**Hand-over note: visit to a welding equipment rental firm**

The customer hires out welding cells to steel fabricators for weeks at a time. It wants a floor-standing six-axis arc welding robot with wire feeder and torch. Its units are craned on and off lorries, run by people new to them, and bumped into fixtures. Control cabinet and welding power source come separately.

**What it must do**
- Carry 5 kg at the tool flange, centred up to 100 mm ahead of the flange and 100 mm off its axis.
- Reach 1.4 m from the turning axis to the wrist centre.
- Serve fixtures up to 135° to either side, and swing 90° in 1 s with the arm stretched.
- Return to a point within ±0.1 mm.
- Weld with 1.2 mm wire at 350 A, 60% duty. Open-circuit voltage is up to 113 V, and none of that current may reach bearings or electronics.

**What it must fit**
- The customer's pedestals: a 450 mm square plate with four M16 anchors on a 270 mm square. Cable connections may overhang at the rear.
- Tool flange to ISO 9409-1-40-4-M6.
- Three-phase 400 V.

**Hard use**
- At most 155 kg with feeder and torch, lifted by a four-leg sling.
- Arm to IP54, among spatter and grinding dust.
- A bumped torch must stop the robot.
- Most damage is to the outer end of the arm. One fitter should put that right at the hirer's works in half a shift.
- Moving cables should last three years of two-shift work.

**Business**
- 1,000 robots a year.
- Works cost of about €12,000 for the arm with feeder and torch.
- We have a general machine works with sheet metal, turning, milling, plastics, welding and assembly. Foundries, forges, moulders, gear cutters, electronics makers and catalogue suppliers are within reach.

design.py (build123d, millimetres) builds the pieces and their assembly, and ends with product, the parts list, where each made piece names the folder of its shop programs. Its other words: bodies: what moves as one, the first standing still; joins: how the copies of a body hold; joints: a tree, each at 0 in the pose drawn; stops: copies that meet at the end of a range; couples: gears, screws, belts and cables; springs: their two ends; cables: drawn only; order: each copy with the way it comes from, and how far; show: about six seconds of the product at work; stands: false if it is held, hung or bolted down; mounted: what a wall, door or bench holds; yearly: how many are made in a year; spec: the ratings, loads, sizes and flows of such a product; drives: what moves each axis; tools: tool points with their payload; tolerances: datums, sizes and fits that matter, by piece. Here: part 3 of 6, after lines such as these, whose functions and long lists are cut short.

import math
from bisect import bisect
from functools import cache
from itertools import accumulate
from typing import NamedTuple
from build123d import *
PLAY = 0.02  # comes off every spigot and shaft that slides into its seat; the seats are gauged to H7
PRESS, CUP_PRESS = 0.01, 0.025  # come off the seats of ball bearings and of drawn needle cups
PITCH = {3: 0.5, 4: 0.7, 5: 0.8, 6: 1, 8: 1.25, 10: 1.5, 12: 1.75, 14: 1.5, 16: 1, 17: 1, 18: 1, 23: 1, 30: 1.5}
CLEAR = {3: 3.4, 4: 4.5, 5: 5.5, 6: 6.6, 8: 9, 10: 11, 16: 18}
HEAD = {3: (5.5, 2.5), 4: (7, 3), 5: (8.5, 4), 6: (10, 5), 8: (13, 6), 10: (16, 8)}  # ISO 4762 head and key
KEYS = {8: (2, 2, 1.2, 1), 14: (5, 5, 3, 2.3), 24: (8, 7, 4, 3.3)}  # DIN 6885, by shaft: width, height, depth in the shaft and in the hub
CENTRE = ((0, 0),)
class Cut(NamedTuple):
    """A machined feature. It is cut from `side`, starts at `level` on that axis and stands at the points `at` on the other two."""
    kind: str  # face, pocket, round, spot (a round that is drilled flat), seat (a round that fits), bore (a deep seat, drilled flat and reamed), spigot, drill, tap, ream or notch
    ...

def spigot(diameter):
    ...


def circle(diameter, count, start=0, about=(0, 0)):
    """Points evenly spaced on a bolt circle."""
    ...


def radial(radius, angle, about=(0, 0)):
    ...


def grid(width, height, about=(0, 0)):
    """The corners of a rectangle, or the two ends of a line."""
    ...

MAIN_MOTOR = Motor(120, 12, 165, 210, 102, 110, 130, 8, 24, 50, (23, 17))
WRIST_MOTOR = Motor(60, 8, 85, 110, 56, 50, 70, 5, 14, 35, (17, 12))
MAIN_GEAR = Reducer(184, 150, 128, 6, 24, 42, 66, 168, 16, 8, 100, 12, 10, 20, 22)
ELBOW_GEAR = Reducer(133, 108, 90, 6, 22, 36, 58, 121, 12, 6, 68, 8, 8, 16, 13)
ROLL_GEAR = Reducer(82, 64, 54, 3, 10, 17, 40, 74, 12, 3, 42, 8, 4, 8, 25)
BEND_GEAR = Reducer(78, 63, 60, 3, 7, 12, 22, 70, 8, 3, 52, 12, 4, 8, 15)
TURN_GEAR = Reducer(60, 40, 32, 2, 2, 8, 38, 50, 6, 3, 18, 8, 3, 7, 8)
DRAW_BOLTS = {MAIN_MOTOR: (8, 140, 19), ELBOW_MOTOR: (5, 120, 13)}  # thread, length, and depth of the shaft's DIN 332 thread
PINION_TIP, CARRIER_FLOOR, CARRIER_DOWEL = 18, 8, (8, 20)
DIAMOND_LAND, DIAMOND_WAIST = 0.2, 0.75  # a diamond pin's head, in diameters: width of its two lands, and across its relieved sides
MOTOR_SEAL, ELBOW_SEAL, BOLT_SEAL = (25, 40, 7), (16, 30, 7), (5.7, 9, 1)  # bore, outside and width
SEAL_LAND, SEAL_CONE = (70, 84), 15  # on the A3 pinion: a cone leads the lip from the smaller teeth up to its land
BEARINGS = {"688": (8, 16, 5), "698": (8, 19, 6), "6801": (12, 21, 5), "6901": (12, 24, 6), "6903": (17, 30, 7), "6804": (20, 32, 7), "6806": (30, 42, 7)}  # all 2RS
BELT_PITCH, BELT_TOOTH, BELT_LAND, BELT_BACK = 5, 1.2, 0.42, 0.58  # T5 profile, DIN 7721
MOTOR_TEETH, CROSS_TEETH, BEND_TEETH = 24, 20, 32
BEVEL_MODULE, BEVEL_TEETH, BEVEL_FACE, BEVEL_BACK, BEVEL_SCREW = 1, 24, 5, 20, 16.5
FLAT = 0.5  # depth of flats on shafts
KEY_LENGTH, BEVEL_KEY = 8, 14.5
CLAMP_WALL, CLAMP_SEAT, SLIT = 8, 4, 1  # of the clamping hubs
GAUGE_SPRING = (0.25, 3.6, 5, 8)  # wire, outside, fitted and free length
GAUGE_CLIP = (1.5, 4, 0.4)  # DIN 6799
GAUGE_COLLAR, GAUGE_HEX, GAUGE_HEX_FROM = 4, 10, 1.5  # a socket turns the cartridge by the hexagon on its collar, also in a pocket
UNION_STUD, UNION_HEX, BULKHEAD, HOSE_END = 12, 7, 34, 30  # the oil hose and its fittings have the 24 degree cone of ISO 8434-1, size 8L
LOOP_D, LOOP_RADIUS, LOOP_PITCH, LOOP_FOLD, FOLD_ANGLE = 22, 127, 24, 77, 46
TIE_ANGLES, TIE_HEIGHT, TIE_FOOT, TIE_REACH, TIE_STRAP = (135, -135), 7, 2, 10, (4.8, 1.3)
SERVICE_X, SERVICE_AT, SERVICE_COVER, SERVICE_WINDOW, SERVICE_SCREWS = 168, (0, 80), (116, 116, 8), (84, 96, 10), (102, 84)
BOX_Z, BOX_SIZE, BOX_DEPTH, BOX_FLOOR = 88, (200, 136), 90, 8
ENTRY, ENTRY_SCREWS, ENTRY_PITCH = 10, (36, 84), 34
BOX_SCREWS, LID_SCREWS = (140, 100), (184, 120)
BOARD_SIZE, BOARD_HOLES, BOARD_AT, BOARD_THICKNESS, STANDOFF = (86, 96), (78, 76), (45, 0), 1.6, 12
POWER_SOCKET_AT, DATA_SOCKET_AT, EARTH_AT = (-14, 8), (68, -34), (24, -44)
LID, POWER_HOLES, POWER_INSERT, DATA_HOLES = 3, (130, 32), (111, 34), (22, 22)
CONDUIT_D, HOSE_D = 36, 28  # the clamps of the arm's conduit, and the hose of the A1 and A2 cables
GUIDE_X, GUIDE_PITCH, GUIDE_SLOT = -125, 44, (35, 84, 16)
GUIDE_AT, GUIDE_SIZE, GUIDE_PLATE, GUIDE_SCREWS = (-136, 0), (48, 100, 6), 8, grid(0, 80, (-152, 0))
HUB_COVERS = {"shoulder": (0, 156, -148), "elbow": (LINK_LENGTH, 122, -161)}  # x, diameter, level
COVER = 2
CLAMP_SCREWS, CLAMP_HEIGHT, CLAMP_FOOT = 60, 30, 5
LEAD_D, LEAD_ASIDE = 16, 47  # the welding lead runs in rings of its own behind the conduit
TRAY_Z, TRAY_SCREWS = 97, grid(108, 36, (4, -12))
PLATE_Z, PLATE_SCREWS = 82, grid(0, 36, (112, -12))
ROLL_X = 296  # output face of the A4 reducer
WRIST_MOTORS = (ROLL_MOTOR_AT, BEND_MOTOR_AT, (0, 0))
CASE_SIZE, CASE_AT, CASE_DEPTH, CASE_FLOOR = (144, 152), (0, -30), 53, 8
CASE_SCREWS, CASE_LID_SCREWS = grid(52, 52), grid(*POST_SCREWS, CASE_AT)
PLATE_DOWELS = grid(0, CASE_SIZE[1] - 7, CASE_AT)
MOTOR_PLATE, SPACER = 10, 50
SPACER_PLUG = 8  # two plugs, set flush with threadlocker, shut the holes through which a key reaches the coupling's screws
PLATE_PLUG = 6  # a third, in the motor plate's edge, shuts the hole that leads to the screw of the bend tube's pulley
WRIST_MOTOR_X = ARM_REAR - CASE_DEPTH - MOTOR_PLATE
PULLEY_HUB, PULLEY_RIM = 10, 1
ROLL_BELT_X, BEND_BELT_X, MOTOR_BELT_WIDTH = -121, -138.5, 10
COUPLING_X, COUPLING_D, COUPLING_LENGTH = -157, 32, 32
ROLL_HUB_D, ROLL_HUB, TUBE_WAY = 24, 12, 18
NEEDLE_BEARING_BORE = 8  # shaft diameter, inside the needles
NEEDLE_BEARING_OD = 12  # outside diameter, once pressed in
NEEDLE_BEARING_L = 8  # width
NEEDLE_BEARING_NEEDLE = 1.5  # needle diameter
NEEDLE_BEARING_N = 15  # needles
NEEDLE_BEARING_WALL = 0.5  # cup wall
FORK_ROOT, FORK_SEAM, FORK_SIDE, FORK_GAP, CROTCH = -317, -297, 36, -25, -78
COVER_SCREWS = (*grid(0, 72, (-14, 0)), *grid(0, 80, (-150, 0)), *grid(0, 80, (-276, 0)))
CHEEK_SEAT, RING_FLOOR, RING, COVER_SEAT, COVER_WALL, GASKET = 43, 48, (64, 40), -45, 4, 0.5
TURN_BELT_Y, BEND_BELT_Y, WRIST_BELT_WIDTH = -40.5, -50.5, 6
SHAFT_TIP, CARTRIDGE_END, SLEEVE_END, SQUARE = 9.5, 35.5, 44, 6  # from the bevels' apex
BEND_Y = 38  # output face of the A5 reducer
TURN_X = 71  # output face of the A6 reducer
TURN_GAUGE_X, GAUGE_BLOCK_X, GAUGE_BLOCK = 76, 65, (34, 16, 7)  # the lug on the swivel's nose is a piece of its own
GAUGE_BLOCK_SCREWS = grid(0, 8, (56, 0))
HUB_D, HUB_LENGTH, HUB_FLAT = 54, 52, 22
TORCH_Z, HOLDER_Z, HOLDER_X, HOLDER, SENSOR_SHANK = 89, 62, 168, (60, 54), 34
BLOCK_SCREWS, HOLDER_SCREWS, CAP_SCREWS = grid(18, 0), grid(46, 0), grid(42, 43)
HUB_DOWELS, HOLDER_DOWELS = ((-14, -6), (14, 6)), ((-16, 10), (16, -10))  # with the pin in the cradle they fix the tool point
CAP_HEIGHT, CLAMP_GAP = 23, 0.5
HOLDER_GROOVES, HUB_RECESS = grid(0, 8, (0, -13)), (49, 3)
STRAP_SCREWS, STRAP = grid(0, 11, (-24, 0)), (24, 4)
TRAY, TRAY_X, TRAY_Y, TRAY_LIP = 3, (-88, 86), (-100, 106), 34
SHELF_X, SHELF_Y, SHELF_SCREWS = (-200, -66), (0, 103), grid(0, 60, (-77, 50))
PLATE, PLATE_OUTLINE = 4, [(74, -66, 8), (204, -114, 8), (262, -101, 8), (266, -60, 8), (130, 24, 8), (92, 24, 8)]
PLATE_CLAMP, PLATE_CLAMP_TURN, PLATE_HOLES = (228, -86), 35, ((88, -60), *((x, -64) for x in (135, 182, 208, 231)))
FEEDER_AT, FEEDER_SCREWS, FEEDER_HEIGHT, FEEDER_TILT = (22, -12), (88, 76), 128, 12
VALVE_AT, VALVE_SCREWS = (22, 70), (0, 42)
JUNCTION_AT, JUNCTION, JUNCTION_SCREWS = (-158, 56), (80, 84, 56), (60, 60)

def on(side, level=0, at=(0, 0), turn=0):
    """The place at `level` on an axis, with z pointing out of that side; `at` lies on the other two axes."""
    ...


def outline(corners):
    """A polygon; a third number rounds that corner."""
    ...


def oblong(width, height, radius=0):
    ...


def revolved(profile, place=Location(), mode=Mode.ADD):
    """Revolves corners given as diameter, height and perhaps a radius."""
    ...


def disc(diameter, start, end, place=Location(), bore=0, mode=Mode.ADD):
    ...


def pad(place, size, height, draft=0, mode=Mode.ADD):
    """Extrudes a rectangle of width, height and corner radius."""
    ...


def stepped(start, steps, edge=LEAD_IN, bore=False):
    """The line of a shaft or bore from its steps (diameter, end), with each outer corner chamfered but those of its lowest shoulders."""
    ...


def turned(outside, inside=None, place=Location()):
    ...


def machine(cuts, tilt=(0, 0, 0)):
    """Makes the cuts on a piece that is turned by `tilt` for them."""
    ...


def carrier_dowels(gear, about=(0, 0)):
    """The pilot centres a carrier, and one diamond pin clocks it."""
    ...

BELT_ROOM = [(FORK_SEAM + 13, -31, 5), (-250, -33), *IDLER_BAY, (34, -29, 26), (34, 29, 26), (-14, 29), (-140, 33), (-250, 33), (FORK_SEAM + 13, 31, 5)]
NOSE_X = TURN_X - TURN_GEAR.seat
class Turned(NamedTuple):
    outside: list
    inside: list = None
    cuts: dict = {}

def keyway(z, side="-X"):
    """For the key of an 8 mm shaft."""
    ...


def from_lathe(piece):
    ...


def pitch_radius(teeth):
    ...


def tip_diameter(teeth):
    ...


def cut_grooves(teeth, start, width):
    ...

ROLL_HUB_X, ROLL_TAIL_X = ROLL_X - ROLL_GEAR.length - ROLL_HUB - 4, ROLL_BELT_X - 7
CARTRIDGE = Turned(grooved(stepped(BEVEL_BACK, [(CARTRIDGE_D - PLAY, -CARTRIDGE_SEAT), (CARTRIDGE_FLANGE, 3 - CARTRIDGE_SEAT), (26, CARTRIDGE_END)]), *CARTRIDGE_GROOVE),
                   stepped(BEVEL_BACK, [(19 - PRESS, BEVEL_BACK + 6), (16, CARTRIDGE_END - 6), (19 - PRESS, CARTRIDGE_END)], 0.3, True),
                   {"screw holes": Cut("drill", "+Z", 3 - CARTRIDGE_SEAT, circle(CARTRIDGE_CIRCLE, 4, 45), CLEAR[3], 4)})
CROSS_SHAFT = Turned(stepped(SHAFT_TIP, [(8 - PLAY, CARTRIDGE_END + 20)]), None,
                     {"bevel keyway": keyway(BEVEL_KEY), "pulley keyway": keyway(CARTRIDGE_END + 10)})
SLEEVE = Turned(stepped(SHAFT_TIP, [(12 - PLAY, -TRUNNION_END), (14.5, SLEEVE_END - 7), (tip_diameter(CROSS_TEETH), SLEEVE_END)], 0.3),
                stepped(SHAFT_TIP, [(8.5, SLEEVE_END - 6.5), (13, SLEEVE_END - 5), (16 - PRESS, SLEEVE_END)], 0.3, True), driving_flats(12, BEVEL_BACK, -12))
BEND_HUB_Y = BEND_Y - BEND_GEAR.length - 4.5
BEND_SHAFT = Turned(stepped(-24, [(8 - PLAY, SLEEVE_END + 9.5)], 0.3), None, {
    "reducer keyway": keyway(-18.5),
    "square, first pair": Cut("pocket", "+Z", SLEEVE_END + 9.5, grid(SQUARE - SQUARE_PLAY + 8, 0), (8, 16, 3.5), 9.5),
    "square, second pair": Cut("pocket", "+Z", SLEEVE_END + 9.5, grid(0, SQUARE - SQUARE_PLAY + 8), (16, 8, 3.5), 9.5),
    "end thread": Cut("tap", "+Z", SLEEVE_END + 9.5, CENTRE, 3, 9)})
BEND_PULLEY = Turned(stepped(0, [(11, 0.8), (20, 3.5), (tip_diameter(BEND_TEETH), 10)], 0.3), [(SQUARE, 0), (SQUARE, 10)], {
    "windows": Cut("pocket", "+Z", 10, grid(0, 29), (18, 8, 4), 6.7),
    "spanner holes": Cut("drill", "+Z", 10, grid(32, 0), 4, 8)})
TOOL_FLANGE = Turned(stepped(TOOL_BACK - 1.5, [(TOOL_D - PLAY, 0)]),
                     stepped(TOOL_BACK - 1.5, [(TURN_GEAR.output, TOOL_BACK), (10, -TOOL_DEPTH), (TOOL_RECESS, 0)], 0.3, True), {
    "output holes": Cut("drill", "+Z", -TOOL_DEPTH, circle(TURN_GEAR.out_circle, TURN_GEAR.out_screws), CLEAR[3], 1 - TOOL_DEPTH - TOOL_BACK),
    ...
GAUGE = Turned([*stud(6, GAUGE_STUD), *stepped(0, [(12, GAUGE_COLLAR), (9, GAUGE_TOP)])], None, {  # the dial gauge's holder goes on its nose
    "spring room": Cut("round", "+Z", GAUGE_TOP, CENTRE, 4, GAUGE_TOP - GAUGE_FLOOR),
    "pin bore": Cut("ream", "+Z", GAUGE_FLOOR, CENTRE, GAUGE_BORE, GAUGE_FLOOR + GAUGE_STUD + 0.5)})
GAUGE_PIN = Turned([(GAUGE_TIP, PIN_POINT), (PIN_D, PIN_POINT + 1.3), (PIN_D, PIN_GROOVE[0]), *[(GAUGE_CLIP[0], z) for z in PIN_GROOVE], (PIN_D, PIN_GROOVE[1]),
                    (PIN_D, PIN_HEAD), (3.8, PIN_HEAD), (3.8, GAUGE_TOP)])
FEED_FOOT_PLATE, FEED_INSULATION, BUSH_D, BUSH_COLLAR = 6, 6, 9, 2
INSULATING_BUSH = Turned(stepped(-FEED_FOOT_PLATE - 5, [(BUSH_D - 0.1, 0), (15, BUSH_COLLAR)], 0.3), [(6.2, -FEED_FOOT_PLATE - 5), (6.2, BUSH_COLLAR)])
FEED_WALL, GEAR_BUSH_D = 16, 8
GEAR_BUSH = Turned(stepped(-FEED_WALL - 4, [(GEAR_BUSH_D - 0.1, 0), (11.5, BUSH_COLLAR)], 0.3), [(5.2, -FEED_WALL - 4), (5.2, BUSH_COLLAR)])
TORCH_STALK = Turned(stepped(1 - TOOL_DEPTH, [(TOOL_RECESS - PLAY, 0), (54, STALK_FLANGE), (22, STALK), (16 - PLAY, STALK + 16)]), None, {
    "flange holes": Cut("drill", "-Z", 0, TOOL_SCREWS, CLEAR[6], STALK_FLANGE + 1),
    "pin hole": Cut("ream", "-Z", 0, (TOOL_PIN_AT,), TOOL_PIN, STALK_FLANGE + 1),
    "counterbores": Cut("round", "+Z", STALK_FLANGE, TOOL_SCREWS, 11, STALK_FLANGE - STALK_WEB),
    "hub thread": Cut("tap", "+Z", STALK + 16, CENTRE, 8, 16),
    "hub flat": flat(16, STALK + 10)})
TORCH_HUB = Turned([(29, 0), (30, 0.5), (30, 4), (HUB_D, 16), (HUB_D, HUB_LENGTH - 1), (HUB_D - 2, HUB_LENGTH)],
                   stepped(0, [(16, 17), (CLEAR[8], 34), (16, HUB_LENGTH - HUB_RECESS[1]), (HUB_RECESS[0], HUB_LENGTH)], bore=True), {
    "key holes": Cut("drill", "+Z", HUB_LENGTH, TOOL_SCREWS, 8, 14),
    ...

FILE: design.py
def make_bevel_cartridge():
    return from_lathe(CARTRIDGE)


def make_cross_shaft():
    return from_lathe(CROSS_SHAFT)


def make_pulley_sleeve():
    with BuildPart() as sleeve:
        turned(SLEEVE.outside, SLEEVE.inside)
        cut_grooves(CROSS_TEETH, SLEEVE_END - 7, 7)
        machine(SLEEVE.cuts)
    return sleeve.part


def make_bend_shaft():
    return from_lathe(BEND_SHAFT)


def make_bend_pulley():
    with BuildPart() as pulley:
        turned(BEND_PULLEY.outside)
        pad(Location(), (SQUARE, SQUARE), 10, mode=Mode.SUBTRACT)
        cut_grooves(BEND_TEETH, 3.5, 6.5)
        machine(BEND_PULLEY.cuts)
    return pulley.part


def make_tool_flange():
    return from_lathe(TOOL_FLANGE)


def make_gauge_cartridge():
    with BuildPart() as cartridge:
        turned(GAUGE.outside)
        machine(GAUGE.cuts)
        with BuildSketch(Plane.XY.offset(GAUGE_HEX_FROM)):
            Circle(GAUGE_HEX)
            RegularPolygon(GAUGE_HEX / 2, 6, major_radius=False, rotation=30, mode=Mode.SUBTRACT)
        extrude(amount=GAUGE_COLLAR - GAUGE_HEX_FROM, mode=Mode.SUBTRACT)
    return cartridge.part


def make_gauge_pin():  # its spring holds it clear of the other link; the dial gauge pushes it into the notch
    return from_lathe(GAUGE_PIN)


def make_gauge_spring():
    wire, outside, fitted, _ = GAUGE_SPRING
    return make_ring(outside - 2 * wire, outside, fitted)


def make_insulating_bush():
    return from_lathe(INSULATING_BUSH)


def make_gear_head_bush():
    return from_lathe(GEAR_BUSH)


def make_feeder_inlet_sleeve():  # its flange covers the hood's slot
    return from_lathe(Turned(stepped(FEED_INLET - 10, [(29, -150), (52, -147)]), [(24 + PLAY, FEED_INLET - 10), (24 + PLAY, -147)]))


def make_feeder_outlet_sleeve():  # the welding lead and the gas hose come in through its side
    return from_lathe(Turned(stepped(47, [(40, FEED_OUTLET + 6)]), [(34 + PLAY, 47), (34 + PLAY, FEED_OUTLET + 6)], {
        "lead hole": Cut("round", "-X", -20, ((0, 61),), 21, 8),
        "hose hole": Cut("round", "-Y", -20, ((0, 61),), 14, 6)}))


def make_torch_stalk():
    return from_lathe(TORCH_STALK)


def make_torch_hub():
    return from_lathe(TORCH_HUB)


# ================================================================ milled pieces
class Milled(NamedTuple):
    size: tuple
    bottom: float
    top: float
    cuts: dict
    at: tuple = (0, 0)


def from_block(piece):
    with BuildPart() as part:
        pad(on("+Z", piece.bottom, piece.at), piece.size, piece.top - piece.bottom)
        machine(piece.cuts)
    return part.part


def clamp_reach(bore):
    return (bore + CLAMP_WALL) / 2 - 0.5


PLATE_KEY_AT = ((clamp_reach(12), MOTOR_PLATE / 2),)

MOTOR_CARRIER = Milled((*CASE_SIZE, 10), 0, MOTOR_PLATE, {  # the wide pilot holes let the motors shift to tension the belts
    "pilot holes": Cut("round", "+Z", MOTOR_PLATE, WRIST_MOTORS[:2], WRIST_MOTOR.pilot + 1, MOTOR_PLATE + 0.5),
    "spacer seat": Cut("seat", "+Z", MOTOR_PLATE, CENTRE, WRIST_MOTOR.pilot, MOTOR_PLATE + 0.5),
    "motor threads": Cut("tap", "+Z", MOTOR_PLATE, tuple(p for at in WRIST_MOTORS for p in circle(WRIST_MOTOR.circle, 4, 45, at)), 5, MOTOR_PLATE + 0.5),
    "screw holes": Cut("drill", "+Z", MOTOR_PLATE, CASE_LID_SCREWS, CLEAR[5], MOTOR_PLATE + 0.5),
    "dowel holes": Cut("ream", "+Z", MOTOR_PLATE, PLATE_DOWELS, 3, MOTOR_PLATE + 0.5),
    "hanger thread": Cut("tap", "+Z", MOTOR_PLATE, ((-60, 10),), 6, MOTOR_PLATE + 0.5),
    "counterbores": Cut("round", "+Z", MOTOR_PLATE, CASE_LID_SCREWS, 9.5, 5.5),
    "key hole": Cut("drill", "+X", CASE_SIZE[0] / 2, PLATE_KEY_AT, PLATE_PLUG - PITCH[PLATE_PLUG], 51),
    "plug thread": Cut("tap", "+X", CASE_SIZE[0] / 2, PLATE_KEY_AT, PLATE_PLUG, PLATE_PLUG + 2)}, CASE_AT)
COUPLING_SCREWS, COUPLING_REACH = (PULLEY_HUB / 2, COUPLING_LENGTH - PULLEY_HUB / 2), 11
MOTOR_SPACER = Milled((WRIST_MOTOR.square, WRIST_MOTOR.square, 5), -3, SPACER, {
    "coupling room": Cut("round", "+Z", SPACER, CENTRE, 42, SPACER + 3.5),
    "motor pilot": Cut("seat", "+Z", SPACER, CENTRE, WRIST_MOTOR.pilot, 4),
    "screw holes": Cut("drill", "+Z", SPACER, circle(WRIST_MOTOR.circle, 4, 45), CLEAR[5], SPACER + 0.5),
    "spigot": Cut("spigot", "-Z", -3, CENTRE, 92, 3, island=WRIST_MOTOR.pilot - PLAY),
    "key holes": Cut("tap", "+X", WRIST_MOTOR.square / 2, tuple((COUPLING_REACH, WRIST_MOTOR_X - COUPLING_X + z) for z in COUPLING_SCREWS), SPACER_PLUG, 17)})
GAUGE_SEAT = Milled((*GAUGE_BLOCK[:2], 3), 0, GAUGE_BLOCK[2], {
    "screw holes": Cut("drill", "+Z", GAUGE_BLOCK[2], GAUGE_BLOCK_SCREWS, CLEAR[3], GAUGE_BLOCK[2] + 0.5),
    "counterbores": Cut("round", "+Z", GAUGE_BLOCK[2], GAUGE_BLOCK_SCREWS, 6, 3),
    "gauge thread": Cut("tap", "+Z", GAUGE_BLOCK[2], ((TURN_GAUGE_X, 0),), 6, GAUGE_BLOCK[2] + 2),
    "way for the reducer's flange": Cut("pocket", "-Z", 0, ((NOSE_X + 3, 0),), (7, GAUGE_BLOCK[1] + 8, 3), 2.5)}, (GAUGE_BLOCK_X, 0))
FEED_FOOT_SCREWS = ((-27, -16), (-14, -32), (12, -32))
FEEDER_INSULATOR = Milled((66, 78, 8), -FEED_INSULATION, 0, {"bush holes": Cut("drill", "+Z", 0, FEED_FOOT_SCREWS, BUSH_D, FEED_INSULATION + 0.5)}, (-8, -6))
GEAR_HEAD_SCREWS, FEED_SHAFT_HOLE = tuple(radial(28, angle) for angle in (0, 30, 150, 180)), 18
# The feed head's hood closes against the gear head's insulator. Both count from the axis of the feed roll
HOOD_AT, HOOD_ROOM, HOOD_DEPTH, HOOD_WALL = (32, 41), (186, 130, 12), 68, 3
HOOD_SCREWS, STAND_WAY = ((-28, 117), (92, 117), (-28, -35)), (74, 70)  # the way's middle and width
GEAR_INSULATOR = Milled((HOOD_ROOM[0] + 2 * HOOD_WALL, 168, 8), 0, FEED_INSULATION, {
    "bush holes": Cut("drill", "+Z", FEED_INSULATION, GEAR_HEAD_SCREWS, GEAR_BUSH_D, FEED_INSULATION + 0.5),
    "shaft hole": Cut("drill", "+Z", FEED_INSULATION, CENTRE, FEED_SHAFT_HOLE, FEED_INSULATION + 0.5),
    "hood threads": Cut("tap", "+Z", FEED_INSULATION, HOOD_SCREWS, 5, FEED_INSULATION + 0.5),
    "way for the stand": Cut("pocket", "+Z", FEED_INSULATION, ((STAND_WAY[0], -33),), (STAND_WAY[1], 52, 3), FEED_INSULATION + 0.5)}, HOOD_AT)
INSULATOR = Milled((HOLDER[0], 32, 5), HUB_FLAT, HOLDER_Z, {
    "hub screw holes": Cut("drill", "+Z", HOLDER_Z, BLOCK_SCREWS, CLEAR[5], HOLDER_Z - HUB_FLAT + 0.5),
    "counterbores": Cut("round", "+Z", HOLDER_Z, BLOCK_SCREWS, 10, 12),
    "holder threads": Cut("tap", "+Z", HOLDER_Z, HOLDER_SCREWS, 5, 17),
    "holder dowels": Cut("ream", "+Z", HOLDER_Z, HOLDER_DOWELS, 4, 6),
    "hub dowels": Cut("ream", "-Z", HUB_FLAT, HUB_DOWELS, 4, 7)})
CRADLE = Cut("seat", "+X", HOLDER[0] / 2, CENTRE, SENSOR_SHANK, HOLDER[0] + 0.5)
TORCH_HOLDER = Milled((*HOLDER, 4), HOLDER_Z - TORCH_Z, -CLAMP_GAP, {
    "block screw holes": Cut("drill", "+Z", -CLAMP_GAP, HOLDER_SCREWS, CLEAR[5], 27),
    "counterbores": Cut("round", "+Z", -CLAMP_GAP, HOLDER_SCREWS, 10, 22),
    "cap threads": Cut("tap", "+Z", -CLAMP_GAP, CAP_SCREWS, 4, 13),
    "block dowels": Cut("ream", "-Z", HOLDER_Z - TORCH_Z, HOLDER_DOWELS, 4, 7),
    "sensor dowel": Cut("ream", "-Z", HOLDER_Z - TORCH_Z, CENTRE, 4, 11),
    **{f"{name} grooves": Cut("pocket", side, way * HOLDER[1] / 2, HOLDER_GROOVES, (HOLDER[0] + 4, 3, 1.5), 1) for name, side, way in (("left", "+Y", 1), ("right", "-Y", -1))},
    "cradle": CRADLE})
HOLDER_CAP = Milled((*HOLDER, 4), CLAMP_GAP, CAP_HEIGHT, {
    "screw holes": Cut("drill", "+Z", CAP_HEIGHT, CAP_SCREWS, CLEAR[4], CAP_HEIGHT),
    "counterbores": Cut("round", "+Z", CAP_HEIGHT, CAP_SCREWS, 8, 8),
    "strap threads": Cut("tap", "+Z", CAP_HEIGHT, STRAP_SCREWS, 4, 9),
    "cradle": CRADLE})
GUIDES = grid(0, GUIDE_PITCH, (GUIDE_X, 0))[::-1]
CABLE_GUIDE = Milled(GUIDE_SIZE, 0, GUIDE_PLATE, {
    **{f"{name} jaw": Cut("pocket", "+Z", GUIDE_PLATE, ((x + 8, y),), (d + 16, d, d / 2), GUIDE_PLATE + 0.5)
       for name, (x, y), d in zip(("conduit", "hose"), GUIDES, (CONDUIT_D - 2, HOSE_D))},
    "screw holes": Cut("drill", "+Z", GUIDE_PLATE, GUIDE_SCREWS, CLEAR[5], GUIDE_PLATE + 0.5)}, GUIDE_AT)


def make_cable_guide():
    return from_block(CABLE_GUIDE)


def make_motor_plate():
    return from_block(MOTOR_CARRIER)


def make_motor_spacer():
    return from_block(MOTOR_SPACER)


def make_gauge_block():
    return from_block(GAUGE_SEAT)


def make_insulating_block():  # keeps the welding current out of the wrist bearings
    return from_block(INSULATOR)


def make_feeder_insulator():  # with its bushes it parts the live feed head from the robot
    return from_block(FEEDER_INSULATOR)


def make_gear_head_insulator():  # with its bushes it parts the live feed head from the gear motor
    return from_block(GEAR_INSULATOR)


def make_torch_holder():
    return from_block(TORCH_HOLDER)


def make_holder_cap():
    return from_block(HOLDER_CAP)


# ================================================================ sheet pieces
def pierced(shape, *holes):
    """A flat shape with groups of holes, each a diameter or a rounded rectangle, and its places."""
    with BuildSketch() as blank:
        add(shape)
        for size, places in holes:
            hole = oblong(*size) if isinstance(size, tuple) else round_blank(size)
            with Locations(*places):
                add(hole, mode=Mode.SUBTRACT)
    return blank.sketch


def round_blank(diameter):
    with BuildSketch() as blank:
        Circle(diameter / 2)
    return blank.sketch


def from_sheet(blank, thickness):
    with BuildPart() as plate:
        extrude(blank, thickness, dir=(0, 0, 1))
    return plate.part


POWER_SCREWS, DATA_SCREWS = grid(*POWER_HOLES, POWER_SOCKET_AT), grid(*DATA_HOLES, DATA_SOCKET_AT)


def connector_lid_blank():
    return pierced(oblong(*BOX_SIZE, 10), (CLEAR[5], grid(*LID_SCREWS)), ((POWER_INSERT[0] + 2, POWER_INSERT[1] + 2, 3), [POWER_SOCKET_AT]),
                   (20, [DATA_SOCKET_AT]), (CLEAR[4], POWER_SCREWS), (CLEAR[3], DATA_SCREWS), (CLEAR[8], [EARTH_AT]))


def lid_gasket_blank():
    (width, height), (u, v) = BOX_SIZE, LID_SCREWS
    return pierced(oblong(*BOX_SIZE, 10), (CLEAR[5], grid(u, v)), ((width - 14, v - 14, 2), CENTRE), ((u - 14, height - 14, 2), CENTRE))


def hub_cover_blank(joint):
    diameter = HUB_COVERS[joint][1]
    return pierced(round_blank(diameter), (CLEAR[5], circle(diameter - 11, 4, 45)))


def belt_lid_blank():
    return pierced(oblong(104, 44, 5), (CLEAR[4], grid(90, 26)))


def service_cover_blank():
    return pierced(oblong(*SERVICE_COVER), (CLEAR[5], grid(*SERVICE_SCREWS)))


def gasket_blank():
    edge = [(FORK_SEAM + 3, 45), (-255, 50, 100), (-190, 49, 100), (-100, 45, 100), (41, 41, 40)]
    with BuildSketch() as gasket:
        add(outline([*edge, *[(x, -z, *r) for x, z, *r in edge[::-1]]]))
        add(outline(BELT_ROOM), mode=Mode.SUBTRACT)
    return pierced(gasket.sketch, (CLEAR[4], COVER_SCREWS))


PLATE_CLAMP_SCREWS = circle(CLAMP_SCREWS, 2, PLATE_CLAMP_TURN, PLATE_CLAMP)


def conduit_plate_blank():
    return pierced(outline(PLATE_OUTLINE), (CLEAR[6], PLATE_SCREWS), (CLEAR[5], PLATE_CLAMP_SCREWS), (9, PLATE_HOLES))


TRAY_HOLES = ((CLEAR[8], TRAY_SCREWS), (CLEAR[6], (*SHELF_SCREWS, *grid(*FEEDER_SCREWS, FEEDER_AT))), (CLEAR[4], grid(*VALVE_SCREWS, VALVE_AT)))
SHELF_HOLES = ((CLEAR[6], SHELF_SCREWS), (CLEAR[4], grid(*JUNCTION_SCREWS, JUNCTION_AT)))
LIP_HOLE, LIP_HOLE_IN, LIP_HOLE_DOWN = 6, 35, 21


def lipped(x, y, holes):
    """A plate whose left edge is folded down; its top is at z = 0."""
    with BuildPart() as plate:
        fold = [(y[0], 0), (y[1], 0, 2 * TRAY), (y[1], -TRAY_LIP), (y[1] - TRAY, -TRAY_LIP), (y[1] - TRAY, -TRAY, TRAY), (y[0], -TRAY)]
        extrude(on("+X", x[0]) * outline(fold), x[1] - x[0])
        for diameter, places in holes:
            with Locations(*places):
                Hole(diameter / 2, TRAY)
        with Locations(*[on("+Y", y[1], (end, -LIP_HOLE_DOWN)) for end in (x[0] + LIP_HOLE_IN, x[1] - LIP_HOLE_IN)]):
            Hole(LIP_HOLE / 2, TRAY)
    return plate.part


def make_connector_lid():
    return from_sheet(connector_lid_blank(), LID)


def make_lid_gasket():
    return from_sheet(lid_gasket_blank(), GASKET)


def make_shoulder_cover():
    return from_sheet(hub_cover_blank("shoulder"), COVER)


def make_elbow_cover():
    return from_sheet(hub_cover_blank("elbow"), COVER)


def make_belt_lid():
    return from_sheet(belt_lid_blank(), COVER)


def make_service_cover():
    return from_sheet(service_cover_blank(), COVER)


def make_cover_gasket():
    return from_sheet(gasket_blank(), GASKET)


def make_conduit_plate():
    return from_sheet(conduit_plate_blank(), PLATE)


def make_feeder_tray():
    return lipped(TRAY_X, TRAY_Y, TRAY_HOLES)


def make_rear_shelf():
    return lipped(SHELF_X, SHELF_Y, SHELF_HOLES)


STRAP_START, STRAP_RUNS, STRAP_ANGLE, STRAP_RADIUS, STRAP_TIE_X = -17, (44, 34, 34), 16, 5, -108


def make_cable_strap():
    """Holds the torch cable in line behind the shock sensor."""
    (width, t), (first, slope, last) = STRAP, STRAP_RUNS
    knee = STRAP_START - first
    foot, shift = radial(slope, 180 + STRAP_ANGLE, (knee, 0)), t * math.tan(math.radians(STRAP_ANGLE / 2))
    with BuildPart() as strap:
        side = [(STRAP_START, 0), (knee, 0, STRAP_RADIUS), (*foot, STRAP_RADIUS + t), (foot[0] - last, foot[1]), (foot[0] - last, foot[1] + t),
                (foot[0] - shift, foot[1] + t, STRAP_RADIUS), (knee - shift, t, STRAP_RADIUS + t), (STRAP_START, t)]
        extrude(Plane.XZ * outline(side), width / 2, both=True)
        with Locations(*STRAP_SCREWS):
            Hole(CLEAR[4] / 2)
    return strap.part


def make_strap_tie():
    """It binds the torch cable under the strap's tail."""
    (width, thickness), top = TIE_STRAP, CAP_HEIGHT - STRAP_RUNS[1] * math.sin(math.radians(STRAP_ANGLE)) + STRAP[1]
    with BuildPart() as tie:
        for out, mode in ((thickness, Mode.ADD), (0, Mode.SUBTRACT)):
            half = STRAP[0] / 2 + out
            extrude(outline([(half, top + out), (-half, top + out), (-half, -half, half - 0.1), (half, -half, half - 0.1)]), width / 2, both=True, mode=mode)
        pad(on("+Y", top + thickness / 2), (8, 7, 1), 5)
    return tie.part


def make_feeder_hood():
    """Shuts in the live feed head. Its rim lies on the gear head's insulator; slots let it slide over the wire guides and the stand."""
    (width, height, radius), wire = HOOD_ROOM, -FEED_ROLL_AT[1]
    with BuildPart() as hood:
        pad(Pos(HOOD_AT), (width + 2 * HOOD_WALL, height + 2 * HOOD_WALL, radius + HOOD_WALL), HOOD_DEPTH + HOOD_WALL, 2)
        for x, y in HOOD_SCREWS:
            pad(Pos(x, y - math.copysign(2, y)), (20, 20, 6), HOOD_WALL)
        pad(Pos(HOOD_AT), HOOD_ROOM, HOOD_DEPTH, 2, Mode.SUBTRACT)
        for side, start, slot in (("-X", -50, 18), ("+X", 114, 36)):
            pad(on(side, start, (wire, 0)), (slot, 2 * (FEED_WALL_Y + FEED_WALL) + slot, slot / 2), 20, mode=Mode.SUBTRACT)
        pad(on("-Y", -15, (STAND_WAY[0], 0)), (STAND_WAY[1], 130, 4), 20, mode=Mode.SUBTRACT)
        with Locations(*HOOD_SCREWS):
            Hole(CLEAR[5] / 2)
    return hood.part


def make_resolver_board():
    return from_sheet(pierced(oblong(*BOARD_SIZE), (3.2, grid(*BOARD_HOLES))), BOARD_THICKNESS)


# ================================================================ bought: standard parts
def hexagon(across, start, height, place=Location(), mode=Mode.ADD):
    extrude(place * Pos(0, 0, start) * outline(circle(across / math.cos(math.pi / 6), 6)), height, mode=mode)


@cache
def make_cap_screw(m, length):  # ISO 4762
    (head, key), tip = HEAD[m], min(0.12 * m, 0.6)
    with BuildPart() as screw:
        turned([(m - 2 * tip, -length), (m, tip - length), (m, 0), (head, 0), (head, 0.9 * m), (head - 0.2 * m, m)])
        hexagon(key, 0.45 * m, m, mode=Mode.SUBTRACT)
    return screw.part


@cache
def make_set_screw(length, m=4):  # ISO 4026
    tip = 0.65 * PITCH[m]
    with BuildPart() as screw:
        turned([(m - 2 * tip, -length), (m, tip - length), (m, 0)])
        hexagon(m / 2, -m / 2, m / 2, mode=Mode.SUBTRACT)
    return screw.part


@cache
def make_nut(m):  # ISO 4032
    across, height = {3: (5.5, 2.4), 4: (7, 3.2), 5: (8, 4.7), 6: (10, 5.2), 8: (13, 6.8)}[m]
    with BuildPart() as nut:
        hexagon(across, 0, height)
        Hole(m / 2)
    return nut.part


@cache
def make_lock_nut(m):  # ISO 10511
    collar, height = {4: (6.6, 5), 5: (7.5, 6.2), 6: (9.4, 7)}[m]
    with BuildPart() as nut:
        add(make_nut(m))
        disc(collar, 1, height, bore=m)
    return nut.part


@cache
def make_ring(bore, outside, width):
    with BuildPart() as ring:
        disc(outside, 0, width, bore=bore)
    return ring.part


@cache
def make_dowel(d, length):  # ISO 2338
    return from_lathe(Turned(stepped(0, [(d, length)], d / 10)))


def make_diamond_pin(d, length):
    """Its head bears on two lands only. It is pressed in with a relieved side, along x, toward the joint's pilot or round dowel."""
    with BuildPart() as pin:
        turned(stepped(-length / 2, [(d + PRESS, 0), (d - PLAY, length / 2)], d / 10))
        for side in (-1, 1):
            relief = [(DIAMOND_LAND, 1), (DIAMOND_WAIST, 0), (DIAMOND_LAND, -1), (2, -1), (2, 1)]
            extrude(outline([(side * x * d / 2, y * d / 2) for x, y in relief]), length / 2, mode=Mode.SUBTRACT)
    return pin.part


@cache
def make_o_ring(bore, cord):
    with BuildPart() as ring:
        Torus((bore + cord) / 2, cord / 2)
    return ring.part


def make_inner_ring(name):  # balls, cage and seals are drawn with the outer ring
    bore, outside, width = BEARINGS[name]
    return make_ring(bore, bore + 0.32 * (outside - bore), width)


@cache
def make_outer_ring(name):
    bore, outside, width = BEARINGS[name]
    shield, land = bore + 0.32 * (outside - bore) + 0.1, outside - 0.32 * (outside - bore)
    return from_lathe(Turned([(outside, 0), (outside, width)], [(land, 0), (land, 0.3), (shield, 0.3), (shield, width - 0.3), (land, width - 0.3), (land, width)]))


def make_needle_bearing_cup():
    with BuildPart() as cup:
        Cylinder(NEEDLE_BEARING_OD / 2, NEEDLE_BEARING_L)
        fillet(cup.edges().filter_by(GeomType.CIRCLE), 0.8 * NEEDLE_BEARING_WALL)  # drawn and rolled over
        Cylinder(NEEDLE_BEARING_OD / 2 - NEEDLE_BEARING_WALL, NEEDLE_BEARING_L - 2 * NEEDLE_BEARING_WALL, mode=Mode.SUBTRACT)
        Cylinder(NEEDLE_BEARING_BORE / 2 + 0.2 * NEEDLE_BEARING_NEEDLE, NEEDLE_BEARING_L, mode=Mode.SUBTRACT)  # the lips keep the cage in
    return Pos(0, 0, NEEDLE_BEARING_L / 2) * cup.part


def make_needle_bearing_needles():
    middle, room = (NEEDLE_BEARING_BORE + NEEDLE_BEARING_NEEDLE) / 2, NEEDLE_BEARING_L - 2 * NEEDLE_BEARING_WALL
    with BuildPart() as needles:
        Cylinder(middle + 0.25 * NEEDLE_BEARING_NEEDLE, room - 0.2)  # the cage
        Cylinder(middle - 0.2 * NEEDLE_BEARING_NEEDLE, room, mode=Mode.SUBTRACT)
        with PolarLocations(middle, NEEDLE_BEARING_N):
            Cylinder(NEEDLE_BEARING_NEEDLE / 2 - 0.01, room - 0.4 * NEEDLE_BEARING_NEEDLE - 0.6)
    return Pos(0, 0, NEEDLE_BEARING_L / 2) * needles.part


@cache
def make_shaft_seal(bore, outside, width):  # rim and lip as squeezed when fitted
    """It is open toward +z."""
    shares = [(0.1, 0), (1, 0), (1, 1), (0.75, 1), (0.75, 0.2), (0.35, 0.2), (0.35, 0.85), (0.15, 0.85), (0, 0.7), (0.15, 0.35)]
    with BuildPart() as seal:
        revolved([(bore + across * (outside - bore), along * width) for across, along in shares])
    return seal.part


@cache
def make_oil_plug():  # DIN 908, M14 x 1.5
    with BuildPart() as plug:
        turned([(12, -12), (14, -11), (14, 0), (19, 0), (19, 2.5), (18, 3)])
        hexagon(6, -4, 7, mode=Mode.SUBTRACT)
    return plug.part


def make_taper_plug():  # DIN 906, M14 x 1.5
    with BuildPart() as plug:
        turned([(12, -10), (14, -9), (14, 0)])
        hexagon(7, -5, 5, mode=Mode.SUBTRACT)
    return plug.part


def make_drain_fitting(stud, shut):
    """The valve's stud passes right through the wall, and takes the hose inside."""
    top = UNION_HEX + UNION_STUD
    with BuildPart() as fitting:
        turned(stepped(-stud, [(14, top)]))
        hexagon(19, 0, UNION_HEX)
        disc(6, -stud, UNION_HEX if shut else top, mode=Mode.SUBTRACT)
    return fitting.part


def make_hose_nut():
    """A swivel nut with the ferrule that is swaged onto the hose. Its sealing cone is drawn flat, at z = 0."""
    with BuildPart() as nut:
        hexagon(17, -8, 15)
        turned(stepped(7, [(9, 10), (13, HOSE_END)]))
        disc(14, -8, 0, mode=Mode.SUBTRACT)
        Hole(2.5)
    return nut.part


def make_sleeve_tie(sleeves):
    """A screwed saddle, with its cable tie drawn round one sleeve or two."""
    (width, thickness), span = TIE_STRAP, LOOP_D + (sleeves - 1) * LOOP_PITCH
    loop = on("+X", TIE_REACH - width / 2, (0, TIE_HEIGHT + LOOP_D / 2))
    with BuildPart() as tie:
        pad(Pos(3, 0), (2 * TIE_REACH, 14, 3), TIE_FOOT)
        pad(Pos(TIE_REACH, 0), (8, span - 12, 1), TIE_HEIGHT - thickness / 2)
        pad(loop, (span + 2 * thickness, LOOP_D + 2 * thickness, LOOP_D / 2 + 1), width)
        pad(loop, (span, LOOP_D, LOOP_D / 2 - 0.3), width, mode=Mode.SUBTRACT)
        Hole(CLEAR[5] / 2)
    return tie.part


def make_key():  # DIN 6885 A
    with BuildPart() as key:
        pad(Location(), (KEYS[8][0], KEY_LENGTH, KEYS[8][0] / 2), KEYS[8][1])
    return key.part


def make_gauge_clip():  # DIN 6799
    groove, outside, thickness = GAUGE_CLIP
    with BuildPart() as clip:
        disc(outside, 0, thickness, bore=groove)
        pad(Pos(outside / 2, 0), (outside, 0.85 * groove), thickness, mode=Mode.SUBTRACT)
    return clip.part


def make_buffer(diameter, height):
    with BuildPart() as buffer:
        turned([(6.5, -11), (8, -10.25), (8, 0), (diameter, 0), (diameter, height, 3)])
    return buffer.part


@cache
def make_standoff():
    with BuildPart() as post:
        hexagon(5.5, 0, STANDOFF)
        disc(3, -6, 0)
        disc(3, STANDOFF - 7, STANDOFF, mode=Mode.SUBTRACT)
    return post.part


def make_conduit_clamp(with_lead=False):
    with BuildPart() as clamp:
        pad(Location(), (CLAMP_SCREWS + 12, 22, 3), CLAMP_FOOT)
        pad(Location(), (34, 22), CLAMP_HEIGHT)
        ring = on("+Y", 0, (0, CLAMP_HEIGHT))
        turned(stepped(-11, [(CONDUIT_D + 12, -4), (CONDUIT_D + 9, 4), (CONDUIT_D + 12, 11)], 1), place=ring)
        disc(CONDUIT_D + 0.5, -11, 11, ring, mode=Mode.SUBTRACT)
        if with_lead:
            eye = on("+Y", 0, (LEAD_ASIDE, CLAMP_HEIGHT))
            pad(Pos(LEAD_ASIDE - 8, 0), (28, 18), CLAMP_FOOT)
            pad(Pos(LEAD_ASIDE, 0), (12, 18), CLAMP_HEIGHT)
            disc(LEAD_D + 7, -9, 9, eye)
            disc(LEAD_D + 0.5, -9, 9, eye, mode=Mode.SUBTRACT)
        with Locations(*grid(CLAMP_SCREWS, 0)):
            Hole(CLEAR[5] / 2)
    return clamp.part


HANGER_RING = (-24, 29)


def make_conduit_hanger():
    with BuildPart() as hanger:
        disc(18, 0, 8)
        extrude(Pos(0, 0, 2) * outline([(-8, -3), (8, 3), radial(18, 20, HANGER_RING), radial(18, 200, HANGER_RING)]), 6)
        disc(CONDUIT_D + 10, 2, 20, Pos(HANGER_RING))
        disc(CONDUIT_D + 0.5, 0, 20, Pos(HANGER_RING), mode=Mode.SUBTRACT)
        Hole(CLEAR[6] / 2)
    return hanger.part


def make_cable_entry():
    """A split frame whose rubber inserts seal and grip each cable."""
    with BuildPart() as frame:
        pad(Location(), (52, 96, 6), ENTRY)
        with Locations(*grid(0, ENTRY_PITCH)):
            Hole(15)
        with Locations(*grid(*ENTRY_SCREWS)):
            Hole(CLEAR[4] / 2)
    return frame.part


def make_motor_connector():  # rectangular bulkhead housing, size 24B
    with BuildPart() as socket:
        pad(Location(), (140, 43, 4), 4)
        pad(Location(), (120, 43, 6), 29)
        pad(Pos(0, 0, 14), (*POWER_INSERT, 3), 15, mode=Mode.SUBTRACT)
        pad(on("-Z"), (*POWER_INSERT, 3), 16)
        with Locations(*grid(*POWER_HOLES)):
            Hole(CLEAR[4] / 2)
    return socket.part


def make_data_connector():
    with BuildPart() as socket:
        pad(Location(), (30, 30, 3), 3)
        turned([(19.5, -12), (19.5, 0), (21, 0), (21, 20), (18, 20), (18, 9)])
        with Locations(*grid(*DATA_HOLES)):
            Hole(CLEAR[3] / 2)
    return socket.part


# ================================================================ bought: servo motors
def socket_places(motor):
    """Mouths of the power and the resolver socket. They point to the flange; on the small motors, to the rear."""
    size, side = motor.sockets[0], "+Z" if motor == WRIST_MOTOR else "-Z"
    return [on(side, motor.body, (motor.square / 2 + 0.7 * size, y * 0.65 * size)) * Pos(0, 0, 0.6 * size) for y in (1, -1)]


def motor_bays(motor):
    """Where rotor core, brake and resolver begin and end."""
    return (motor.flange + 8, motor.body - 34), (motor.body - 28, motor.body - 4), (motor.body + 4, motor.length - 8)


@cache
def make_motor_stator(motor):
    half, corner, neck = motor.square / 2, motor.circle / 2 * math.sqrt(0.5), HEAD[motor.screw][0] / 2 + 1.5
    with BuildPart() as stator:
        pad(Location(), (motor.square, motor.square, 0.1 * motor.square), motor.flange)
        ridge = [(half, corner - 2 * neck, 2), (corner + neck / 3, corner - 1.7 * neck, 3), (corner - 1.7 * neck, corner + neck / 3, 3), (corner - 2 * neck, half, 2)]
        extrude(outline([(i * x, j * y, r) for i, j in ((1, 1), (-1, 1), (-1, -1), (1, -1)) for x, y, r in ridge[::i * j]]), motor.body)
        with BuildPart():  # end cap over the resolver
            extrude(Pos(0, 0, motor.body) * outline([(*p, 4) for p in circle(motor.cap / math.cos(math.pi / 8), 8, 22.5)]), motor.length - motor.body)
            revolved([(0, 0), (motor.circle - 2 * neck, 0), (motor.circle - 2 * neck, motor.length - 5), (0.8 * motor.cap, motor.length - 2),
                      (0.5 * motor.cap, motor.length - 2), (0.48 * motor.cap, motor.length), (0, motor.length)], mode=Mode.INTERSECT)
            for angle in range(45, 360, 90):  # channels with the cap's screws
                channel = Rot(0, 0, angle) * Pos(motor.cap / 2 - 4, 0, motor.body + 6)
                pad(channel * Pos(4, 0), (16, 8, 4), motor.length, mode=Mode.SUBTRACT)
                disc(6, 0, 3, channel)
        turned(stepped(-3, [(spigot(motor.pilot), 1)]))
        size = motor.sockets[0]
        for place, socket in zip(socket_places(motor), motor.sockets):
            pad(place * Pos(-0.35 * size, 0, -1.2 * size), (1.9 * size, 1.05 * size, 4), 1.2 * size)
            disc(socket, 0, 10, place)
        with PolarLocations(motor.circle / 2, 4, 45):
            Hole(CLEAR[motor.screw] / 2 + 0.25, motor.flange)
        disc(motor.shaft + 1.1, -3, motor.length - 6, mode=Mode.SUBTRACT)
        for (start, end), share in zip(motor_bays(motor), (0.5, 0.7, 0.5)):
            disc(share * motor.square, start, end, mode=Mode.SUBTRACT)
        if motor == MAIN_MOTOR:  # its face stands in oil: the seat of its shaft seal, and an O-ring groove
            disc(MOTOR_SEAL[1], -3, MOTOR_SEAL[2] - 3, mode=Mode.SUBTRACT)
            disc(motor.pilot + 7, 0, 1.6, bore=motor.pilot + 1, mode=Mode.SUBTRACT)
    return stator.part


@cache
def make_motor_rotor(motor):
    (start, end), (width, height, depth, _) = motor_bays(motor)[0], KEYS[motor.shaft]
    with BuildPart() as rotor:
        turned(stepped(-motor.shaft_length, [(motor.shaft - PLAY, -3), (motor.shaft + 1, start + 0.1), (motor.square / 2 - 1, end - 0.1), (motor.shaft + 1, motor.length - 7)]))
        pad(on("-X", 0, (0, -motor.shaft_length / 2 - 2)), (width, motor.shaft_length - 8, width), motor.shaft / 2 + height - depth)
        if motor in DRAW_BOLTS:
            m, _, deep = DRAW_BOLTS[motor]
            disc(m, -motor.shaft_length, deep - motor.shaft_length, mode=Mode.SUBTRACT)
    return rotor.part


@cache
def make_motor_brake(motor):
    """Magnet body, armature plate and friction disc."""
    (start, end), d = motor_bays(motor)[1], 0.7 * motor.square
    return from_lathe(Turned(stepped(start, [(d, start + 3), (d - 8, start + 6), (d - 2, start + 9), (d, end)]), stepped(start, [(motor.shaft + 1.5, end)], bore=True)))


@cache
def make_motor_resolver(motor):
    start, end = motor_bays(motor)[2]
    return from_lathe(Turned(stepped(start, [(motor.square / 2, end)]), stepped(start, [(motor.shaft + 1.5, end)], bore=True)))


def plug_length(thread):
    return max(round(2.3 * thread), 36)


@cache
def make_motor_plug(thread):
    length = plug_length(thread)
    with BuildPart() as plug:
        turned(stepped(0, [(thread + 4, 14), (thread, 18), (thread + 2, length - 10), (thread - 3, length)], 1))
        hexagon(thread, length - 9, 7)
        disc(thread, 0, 11, mode=Mode.SUBTRACT)
    return plug.part


# ================================================================ bought: reducers, belts and bevels
# The teeth, discs and bearings inside the reducers are left out
def output_length(gear):
    """A cycloidal carrier runs right through its case; a strain wave output is the inner ring of its crossed roller bearing."""
    return gear.length if gear in (MAIN_GEAR, ELBOW_GEAR) else gear.out_depth + 3


@cache
def make_reducer_case(gear):
    through = output_length(gear) == gear.length
    steps = [(gear.body, gear.flange_from), (gear.flange, gear.seat), (spigot(gear.body), gear.length)]
    race = [(gear.output + 0.2, gear.case_from + 3), (gear.output + 1.2, output_length(gear) - 2), (gear.output + 0.2, output_length(gear) + 0.2 * (not through))]
    with BuildPart() as case:
        turned(stepped(gear.case_from, steps[gear.case_from == gear.flange_from:]),
               stepped(gear.case_from, race if through else [*race, (gear.shaft + 0.1, gear.length)], 0, True))
        with Locations(on("-Z", gear.flange_from)), PolarLocations(gear.circle / 2, gear.screws, 180 / gear.screws):
            if gear == TURN_GEAR:
                CounterBoreHole(CLEAR[3] / 2, 3, 3.2)
            else:
                Hole(CLEAR[gear.screw] / 2, gear.seat - gear.flange_from)
        if through:  # O-ring groove
            cord = gear.screw / 4
            disc(gear.body + 1 + 2.8 * cord, gear.seat - 0.8 * cord, gear.seat, bore=gear.body + 1, mode=Mode.SUBTRACT)
    return case.part


@cache
def make_reducer_output(gear):
    length = output_length(gear)
    with BuildPart() as output:
        turned(stepped(0, [(spigot(gear.output), gear.case_from + 3.1), (gear.output + 1, length - 2.1), (gear.output, length)]))
        with PolarLocations(gear.out_circle / 2, gear.out_screws):
            Hole(gear.out_screw / 2, gear.out_depth)
        if length == gear.length:
            with Locations(*carrier_dowels(gear)):
                Hole(CARRIER_DOWEL[0] / 2, CARRIER_DOWEL[1] / 2 + 2)
        if gear == MAIN_GEAR:  # oil port
            Hole(7, CARRIER_FLOOR)
        disc(gear.shaft + (1 if length == gear.length else 0.1), 0 if gear == ROLL_GEAR else CARRIER_FLOOR, length, mode=Mode.SUBTRACT)
    return output.part


def keyed_bore(shaft, start, end):
    width, _, _, depth = KEYS[shaft]
    disc(shaft, start, end, mode=Mode.SUBTRACT)
    pad(Pos(-shaft / 2, 0, start), (2 * depth, width), end - start, mode=Mode.SUBTRACT)


def flatted_bore(shaft, start, end):
    with BuildSketch(Plane.XY.offset(start)) as bore:
        Circle(shaft / 2)
        Rectangle(shaft - 2 * FLAT, shaft + 2, mode=Mode.INTERSECT)
    extrude(bore.sketch, end - start, mode=Mode.SUBTRACT)


def clamp_screw_seat(reach, z):
    return on("+X", CLAMP_SEAT, (reach, z))


def slit_hub(reach, z, root):
    """Slits a hub whose middle is at z, frees that half from what lies at its `root`, and makes room for the M3 across the slit."""
    pad(Pos(0, 15, z - PULLEY_HUB / 2), (SLIT, 30), PULLEY_HUB, mode=Mode.SUBTRACT)
    pad(Pos(0, 15, root), (60, 30), math.copysign(SLIT, z - root), mode=Mode.SUBTRACT)
    revolved([(0, -24), (3, -24), (3, -CLAMP_SEAT), (CLEAR[3], -CLAMP_SEAT), (CLEAR[3], 0), (6, 0), (6, 20), (0, 20)], clamp_screw_seat(reach, z), Mode.SUBTRACT)


@cache
def make_input_pinion(gear, motor, motor_face):
    """The first-stage pinion of a cycloidal reducer. A bolt through it draws its shank onto the end of the motor's keyed shaft."""
    floor = motor_face - motor.shaft_length
    with BuildPart() as pinion:
        turned(stepped(PINION_TIP, [(gear.shaft, floor - 5), (motor.shaft + 12, motor_face - 3.5)]))
        if gear == ELBOW_GEAR:
            land, (start, end) = ELBOW_SEAL[0], SEAL_LAND
            cone = start - (land - gear.shaft) / 2 / math.tan(math.radians(SEAL_CONE))
            turned([(gear.shaft, cone), (land, start), (land, end), (land - 1, end + 1), (land - 1, floor)])
        keyed_bore(motor.shaft, floor, motor_face)
        disc(CLEAR[DRAW_BOLTS[motor][0]], PINION_TIP, floor, mode=Mode.SUBTRACT)
    return pinion.part

def set_screw_hole(z, reach):
    disc(4, 0, reach, on("+X", 0, (0, z)), mode=Mode.SUBTRACT)


def make_roll_wave_generator():
    end = ROLL_X - ROLL_HUB_X
    with BuildPart() as shaft:
        turned(stepped(1, [(ROLL_GEAR.shaft, ROLL_GEAR.length + 0.1), (ROLL_HUB_D + 7, end)]), stepped(1, [(TUBE_WAY, end - 2), (ROLL_HUB_D, end)], 0.3, True))
        flatted_bore(ROLL_HUB_D, end - ROLL_HUB, end - 2)
    return shaft.part


def make_bend_wave_generator():
    with BuildPart() as shaft:
        turned(stepped(8.1, [(BEND_GEAR.shaft, BEND_GEAR.length + 8)]))
        keyed_bore(8, BEND_Y - 24, BEND_GEAR.length + 8)
        set_screw_hole(BEND_Y - BEND_HUB_Y, 8)
    return shaft.part


TURN_INPUT = Turned(stepped(8.1, [(TURN_GEAR.shaft, TURN_GEAR.length + 0.1), (11, TURN_X - BEVEL_BACK), (8 - PLAY, TURN_X - SHAFT_TIP)]), None,
                    {"bevel keyway": keyway(TURN_X - BEVEL_KEY)})


def make_turn_wave_generator():
    return from_lathe(TURN_INPUT)


def make_rod_coupling():
    """A bellows between two clamping hubs: it takes up what the arm grows more than the rod."""
    far, folds = COUPLING_LENGTH - PULLEY_HUB, 7
    bellows = [(COUPLING_D - (2 if k % 2 else 8), PULLEY_HUB + (k + 1) * (far - PULLEY_HUB) / folds) for k in range(folds)]
    with BuildPart() as coupling:
        turned(stepped(0, [(COUPLING_D, PULLEY_HUB), *bellows, (COUPLING_D, COUPLING_LENGTH)]),
               stepped(0, [(8, PULLEY_HUB), (COUPLING_D - 10, far), (WRIST_MOTOR.shaft, COUPLING_LENGTH)], 0.3, True))
        keyed_bore(WRIST_MOTOR.shaft, far, COUPLING_LENGTH)
        for z, root in zip(COUPLING_SCREWS, (PULLEY_HUB, far)):
            slit_hub(COUPLING_REACH, z, root)
    return coupling.part


def hub_screw_z(width):
    return width / 2 + 0.5 + PULLEY_RIM + PULLEY_HUB / 2


def pulley_body(teeth, width, bore, hub, flange, boss=0):
    """The belt runs at z = 0 and the hub stands above it; a boss at each end bears on an inner ring."""
    face, rim, tip = width / 2 + 0.5, width / 2 + 0.5 + PULLEY_RIM, tip_diameter(teeth)
    steps = [*([(tip + flange, -face), (tip, face), (tip + flange, rim)] if flange else [(tip, rim)]), (hub, rim + PULLEY_HUB)]
    if boss:
        steps = [(bore + 3, -rim), *steps, (bore + 3, rim + PULLEY_HUB + boss)]
    turned(stepped(-rim - boss, steps, 0 if flange else PULLEY_RIM), stepped(-rim - boss, [(bore, steps[-1][1])], 0.3, True))
    cut_grooves(teeth, *((-face, 2 * face) if flange else (-rim, 2 * rim)))


def make_motor_pulley():
    """It has no flanges, so it slides into its belt as the motor goes home."""
    with BuildPart() as pulley:
        pulley_body(MOTOR_TEETH, MOTOR_BELT_WIDTH, WRIST_MOTOR.shaft, WRIST_MOTOR.shaft + 12, 0)
        keyed_bore(WRIST_MOTOR.shaft, -20, 20)
        set_screw_hole(hub_screw_z(MOTOR_BELT_WIDTH), 14)
    return pulley.part


def make_tube_pulley(bore):
    z = hub_screw_z(MOTOR_BELT_WIDTH)
    with BuildPart() as pulley:
        pulley_body(MOTOR_TEETH, MOTOR_BELT_WIDTH, bore, bore + 2 * CLAMP_WALL, 5)
        slit_hub(clamp_reach(bore), z, z - PULLEY_HUB / 2)
    return pulley.part


def make_cross_pulley():
    with BuildPart() as pulley:
        pulley_body(CROSS_TEETH, WRIST_BELT_WIDTH, 8, 16, 5, 0.5)
        keyed_bore(8, -20, 20)
        set_screw_hole(hub_screw_z(WRIST_BELT_WIDTH), 9)
    return pulley.part


def belt_way(wheels):
    """The straights and arcs of a belt's pitch line, each as length, wheel, heading at its start, and whether it is an arc.
    The wheels (x, y, radius) are listed anticlockwise; one that runs on the belt's back has a negative radius."""
    pairs, way = list(zip(wheels, [*wheels[1:], wheels[0]])), []
    heads = [math.atan2(b[1] - a[1], b[0] - a[0]) - math.asin((b[2] - a[2]) / math.dist(a[:2], b[:2])) for a, b in pairs]
    for (a, b), head, next_head in zip(pairs, heads, [*heads[1:], heads[0]]):
        wrap = (math.copysign(1, b[2]) * (next_head - head)) % math.tau
        way += [(math.sqrt(math.dist(a[:2], b[:2]) ** 2 - (b[2] - a[2]) ** 2), a, head, False), (wrap * abs(b[2]), b, head, True)]
    return way


def make_belt(first, second, centres, width, idler=None):
    """An endless belt round pulleys of those teeth, at x = -centres and at the origin."""
    back = [(*idler, -BEARINGS["6903"][1] / 2 - BELT_BACK)] if idler else []
    way = belt_way([(-centres, 0, pitch_radius(first)), *back, (0, 0, pitch_radius(second))])
    *starts, total = 0, *accumulate(stretch[0] for stretch in way)
    teeth = round(total / BELT_PITCH)

    def spot(s, out):
        """The point s along the belt, `out` beyond the pitch line."""
        k = bisect(starts, s % total) - 1
        (_, (x, y, radius), head, is_arc), along = way[k], s % total - starts[k]
        head, along = (head + along / radius, 0) if is_arc else (head, along)
        return x + (radius + out) * math.sin(head) + along * math.cos(head), y - (radius + out) * math.cos(head) + along * math.sin(head)

    tooth = [(-1.3, -BELT_LAND + 0.05), (-0.85, -BELT_LAND - BELT_TOOTH), (0.85, -BELT_LAND - BELT_TOOTH), (1.3, -BELT_LAND + 0.05)]
    with BuildPart() as belt:
        with BuildSketch():
            with BuildLine():
                for start, (length, _, _, is_arc) in zip(starts, way):
                    a, middle, b = (spot(start + share * length, BELT_BACK) for share in (0, 0.5, 1))
                    if is_arc:
                        ThreePointArc(a, middle, b)
                    else:
                        Line(a, b)
            make_face()
            Polygon(*[spot(total * k / teeth + s, out) for k in range(teeth) for s, out in tooth], align=None, mode=Mode.SUBTRACT)
        extrude(amount=width / 2, both=True)
    return belt.part
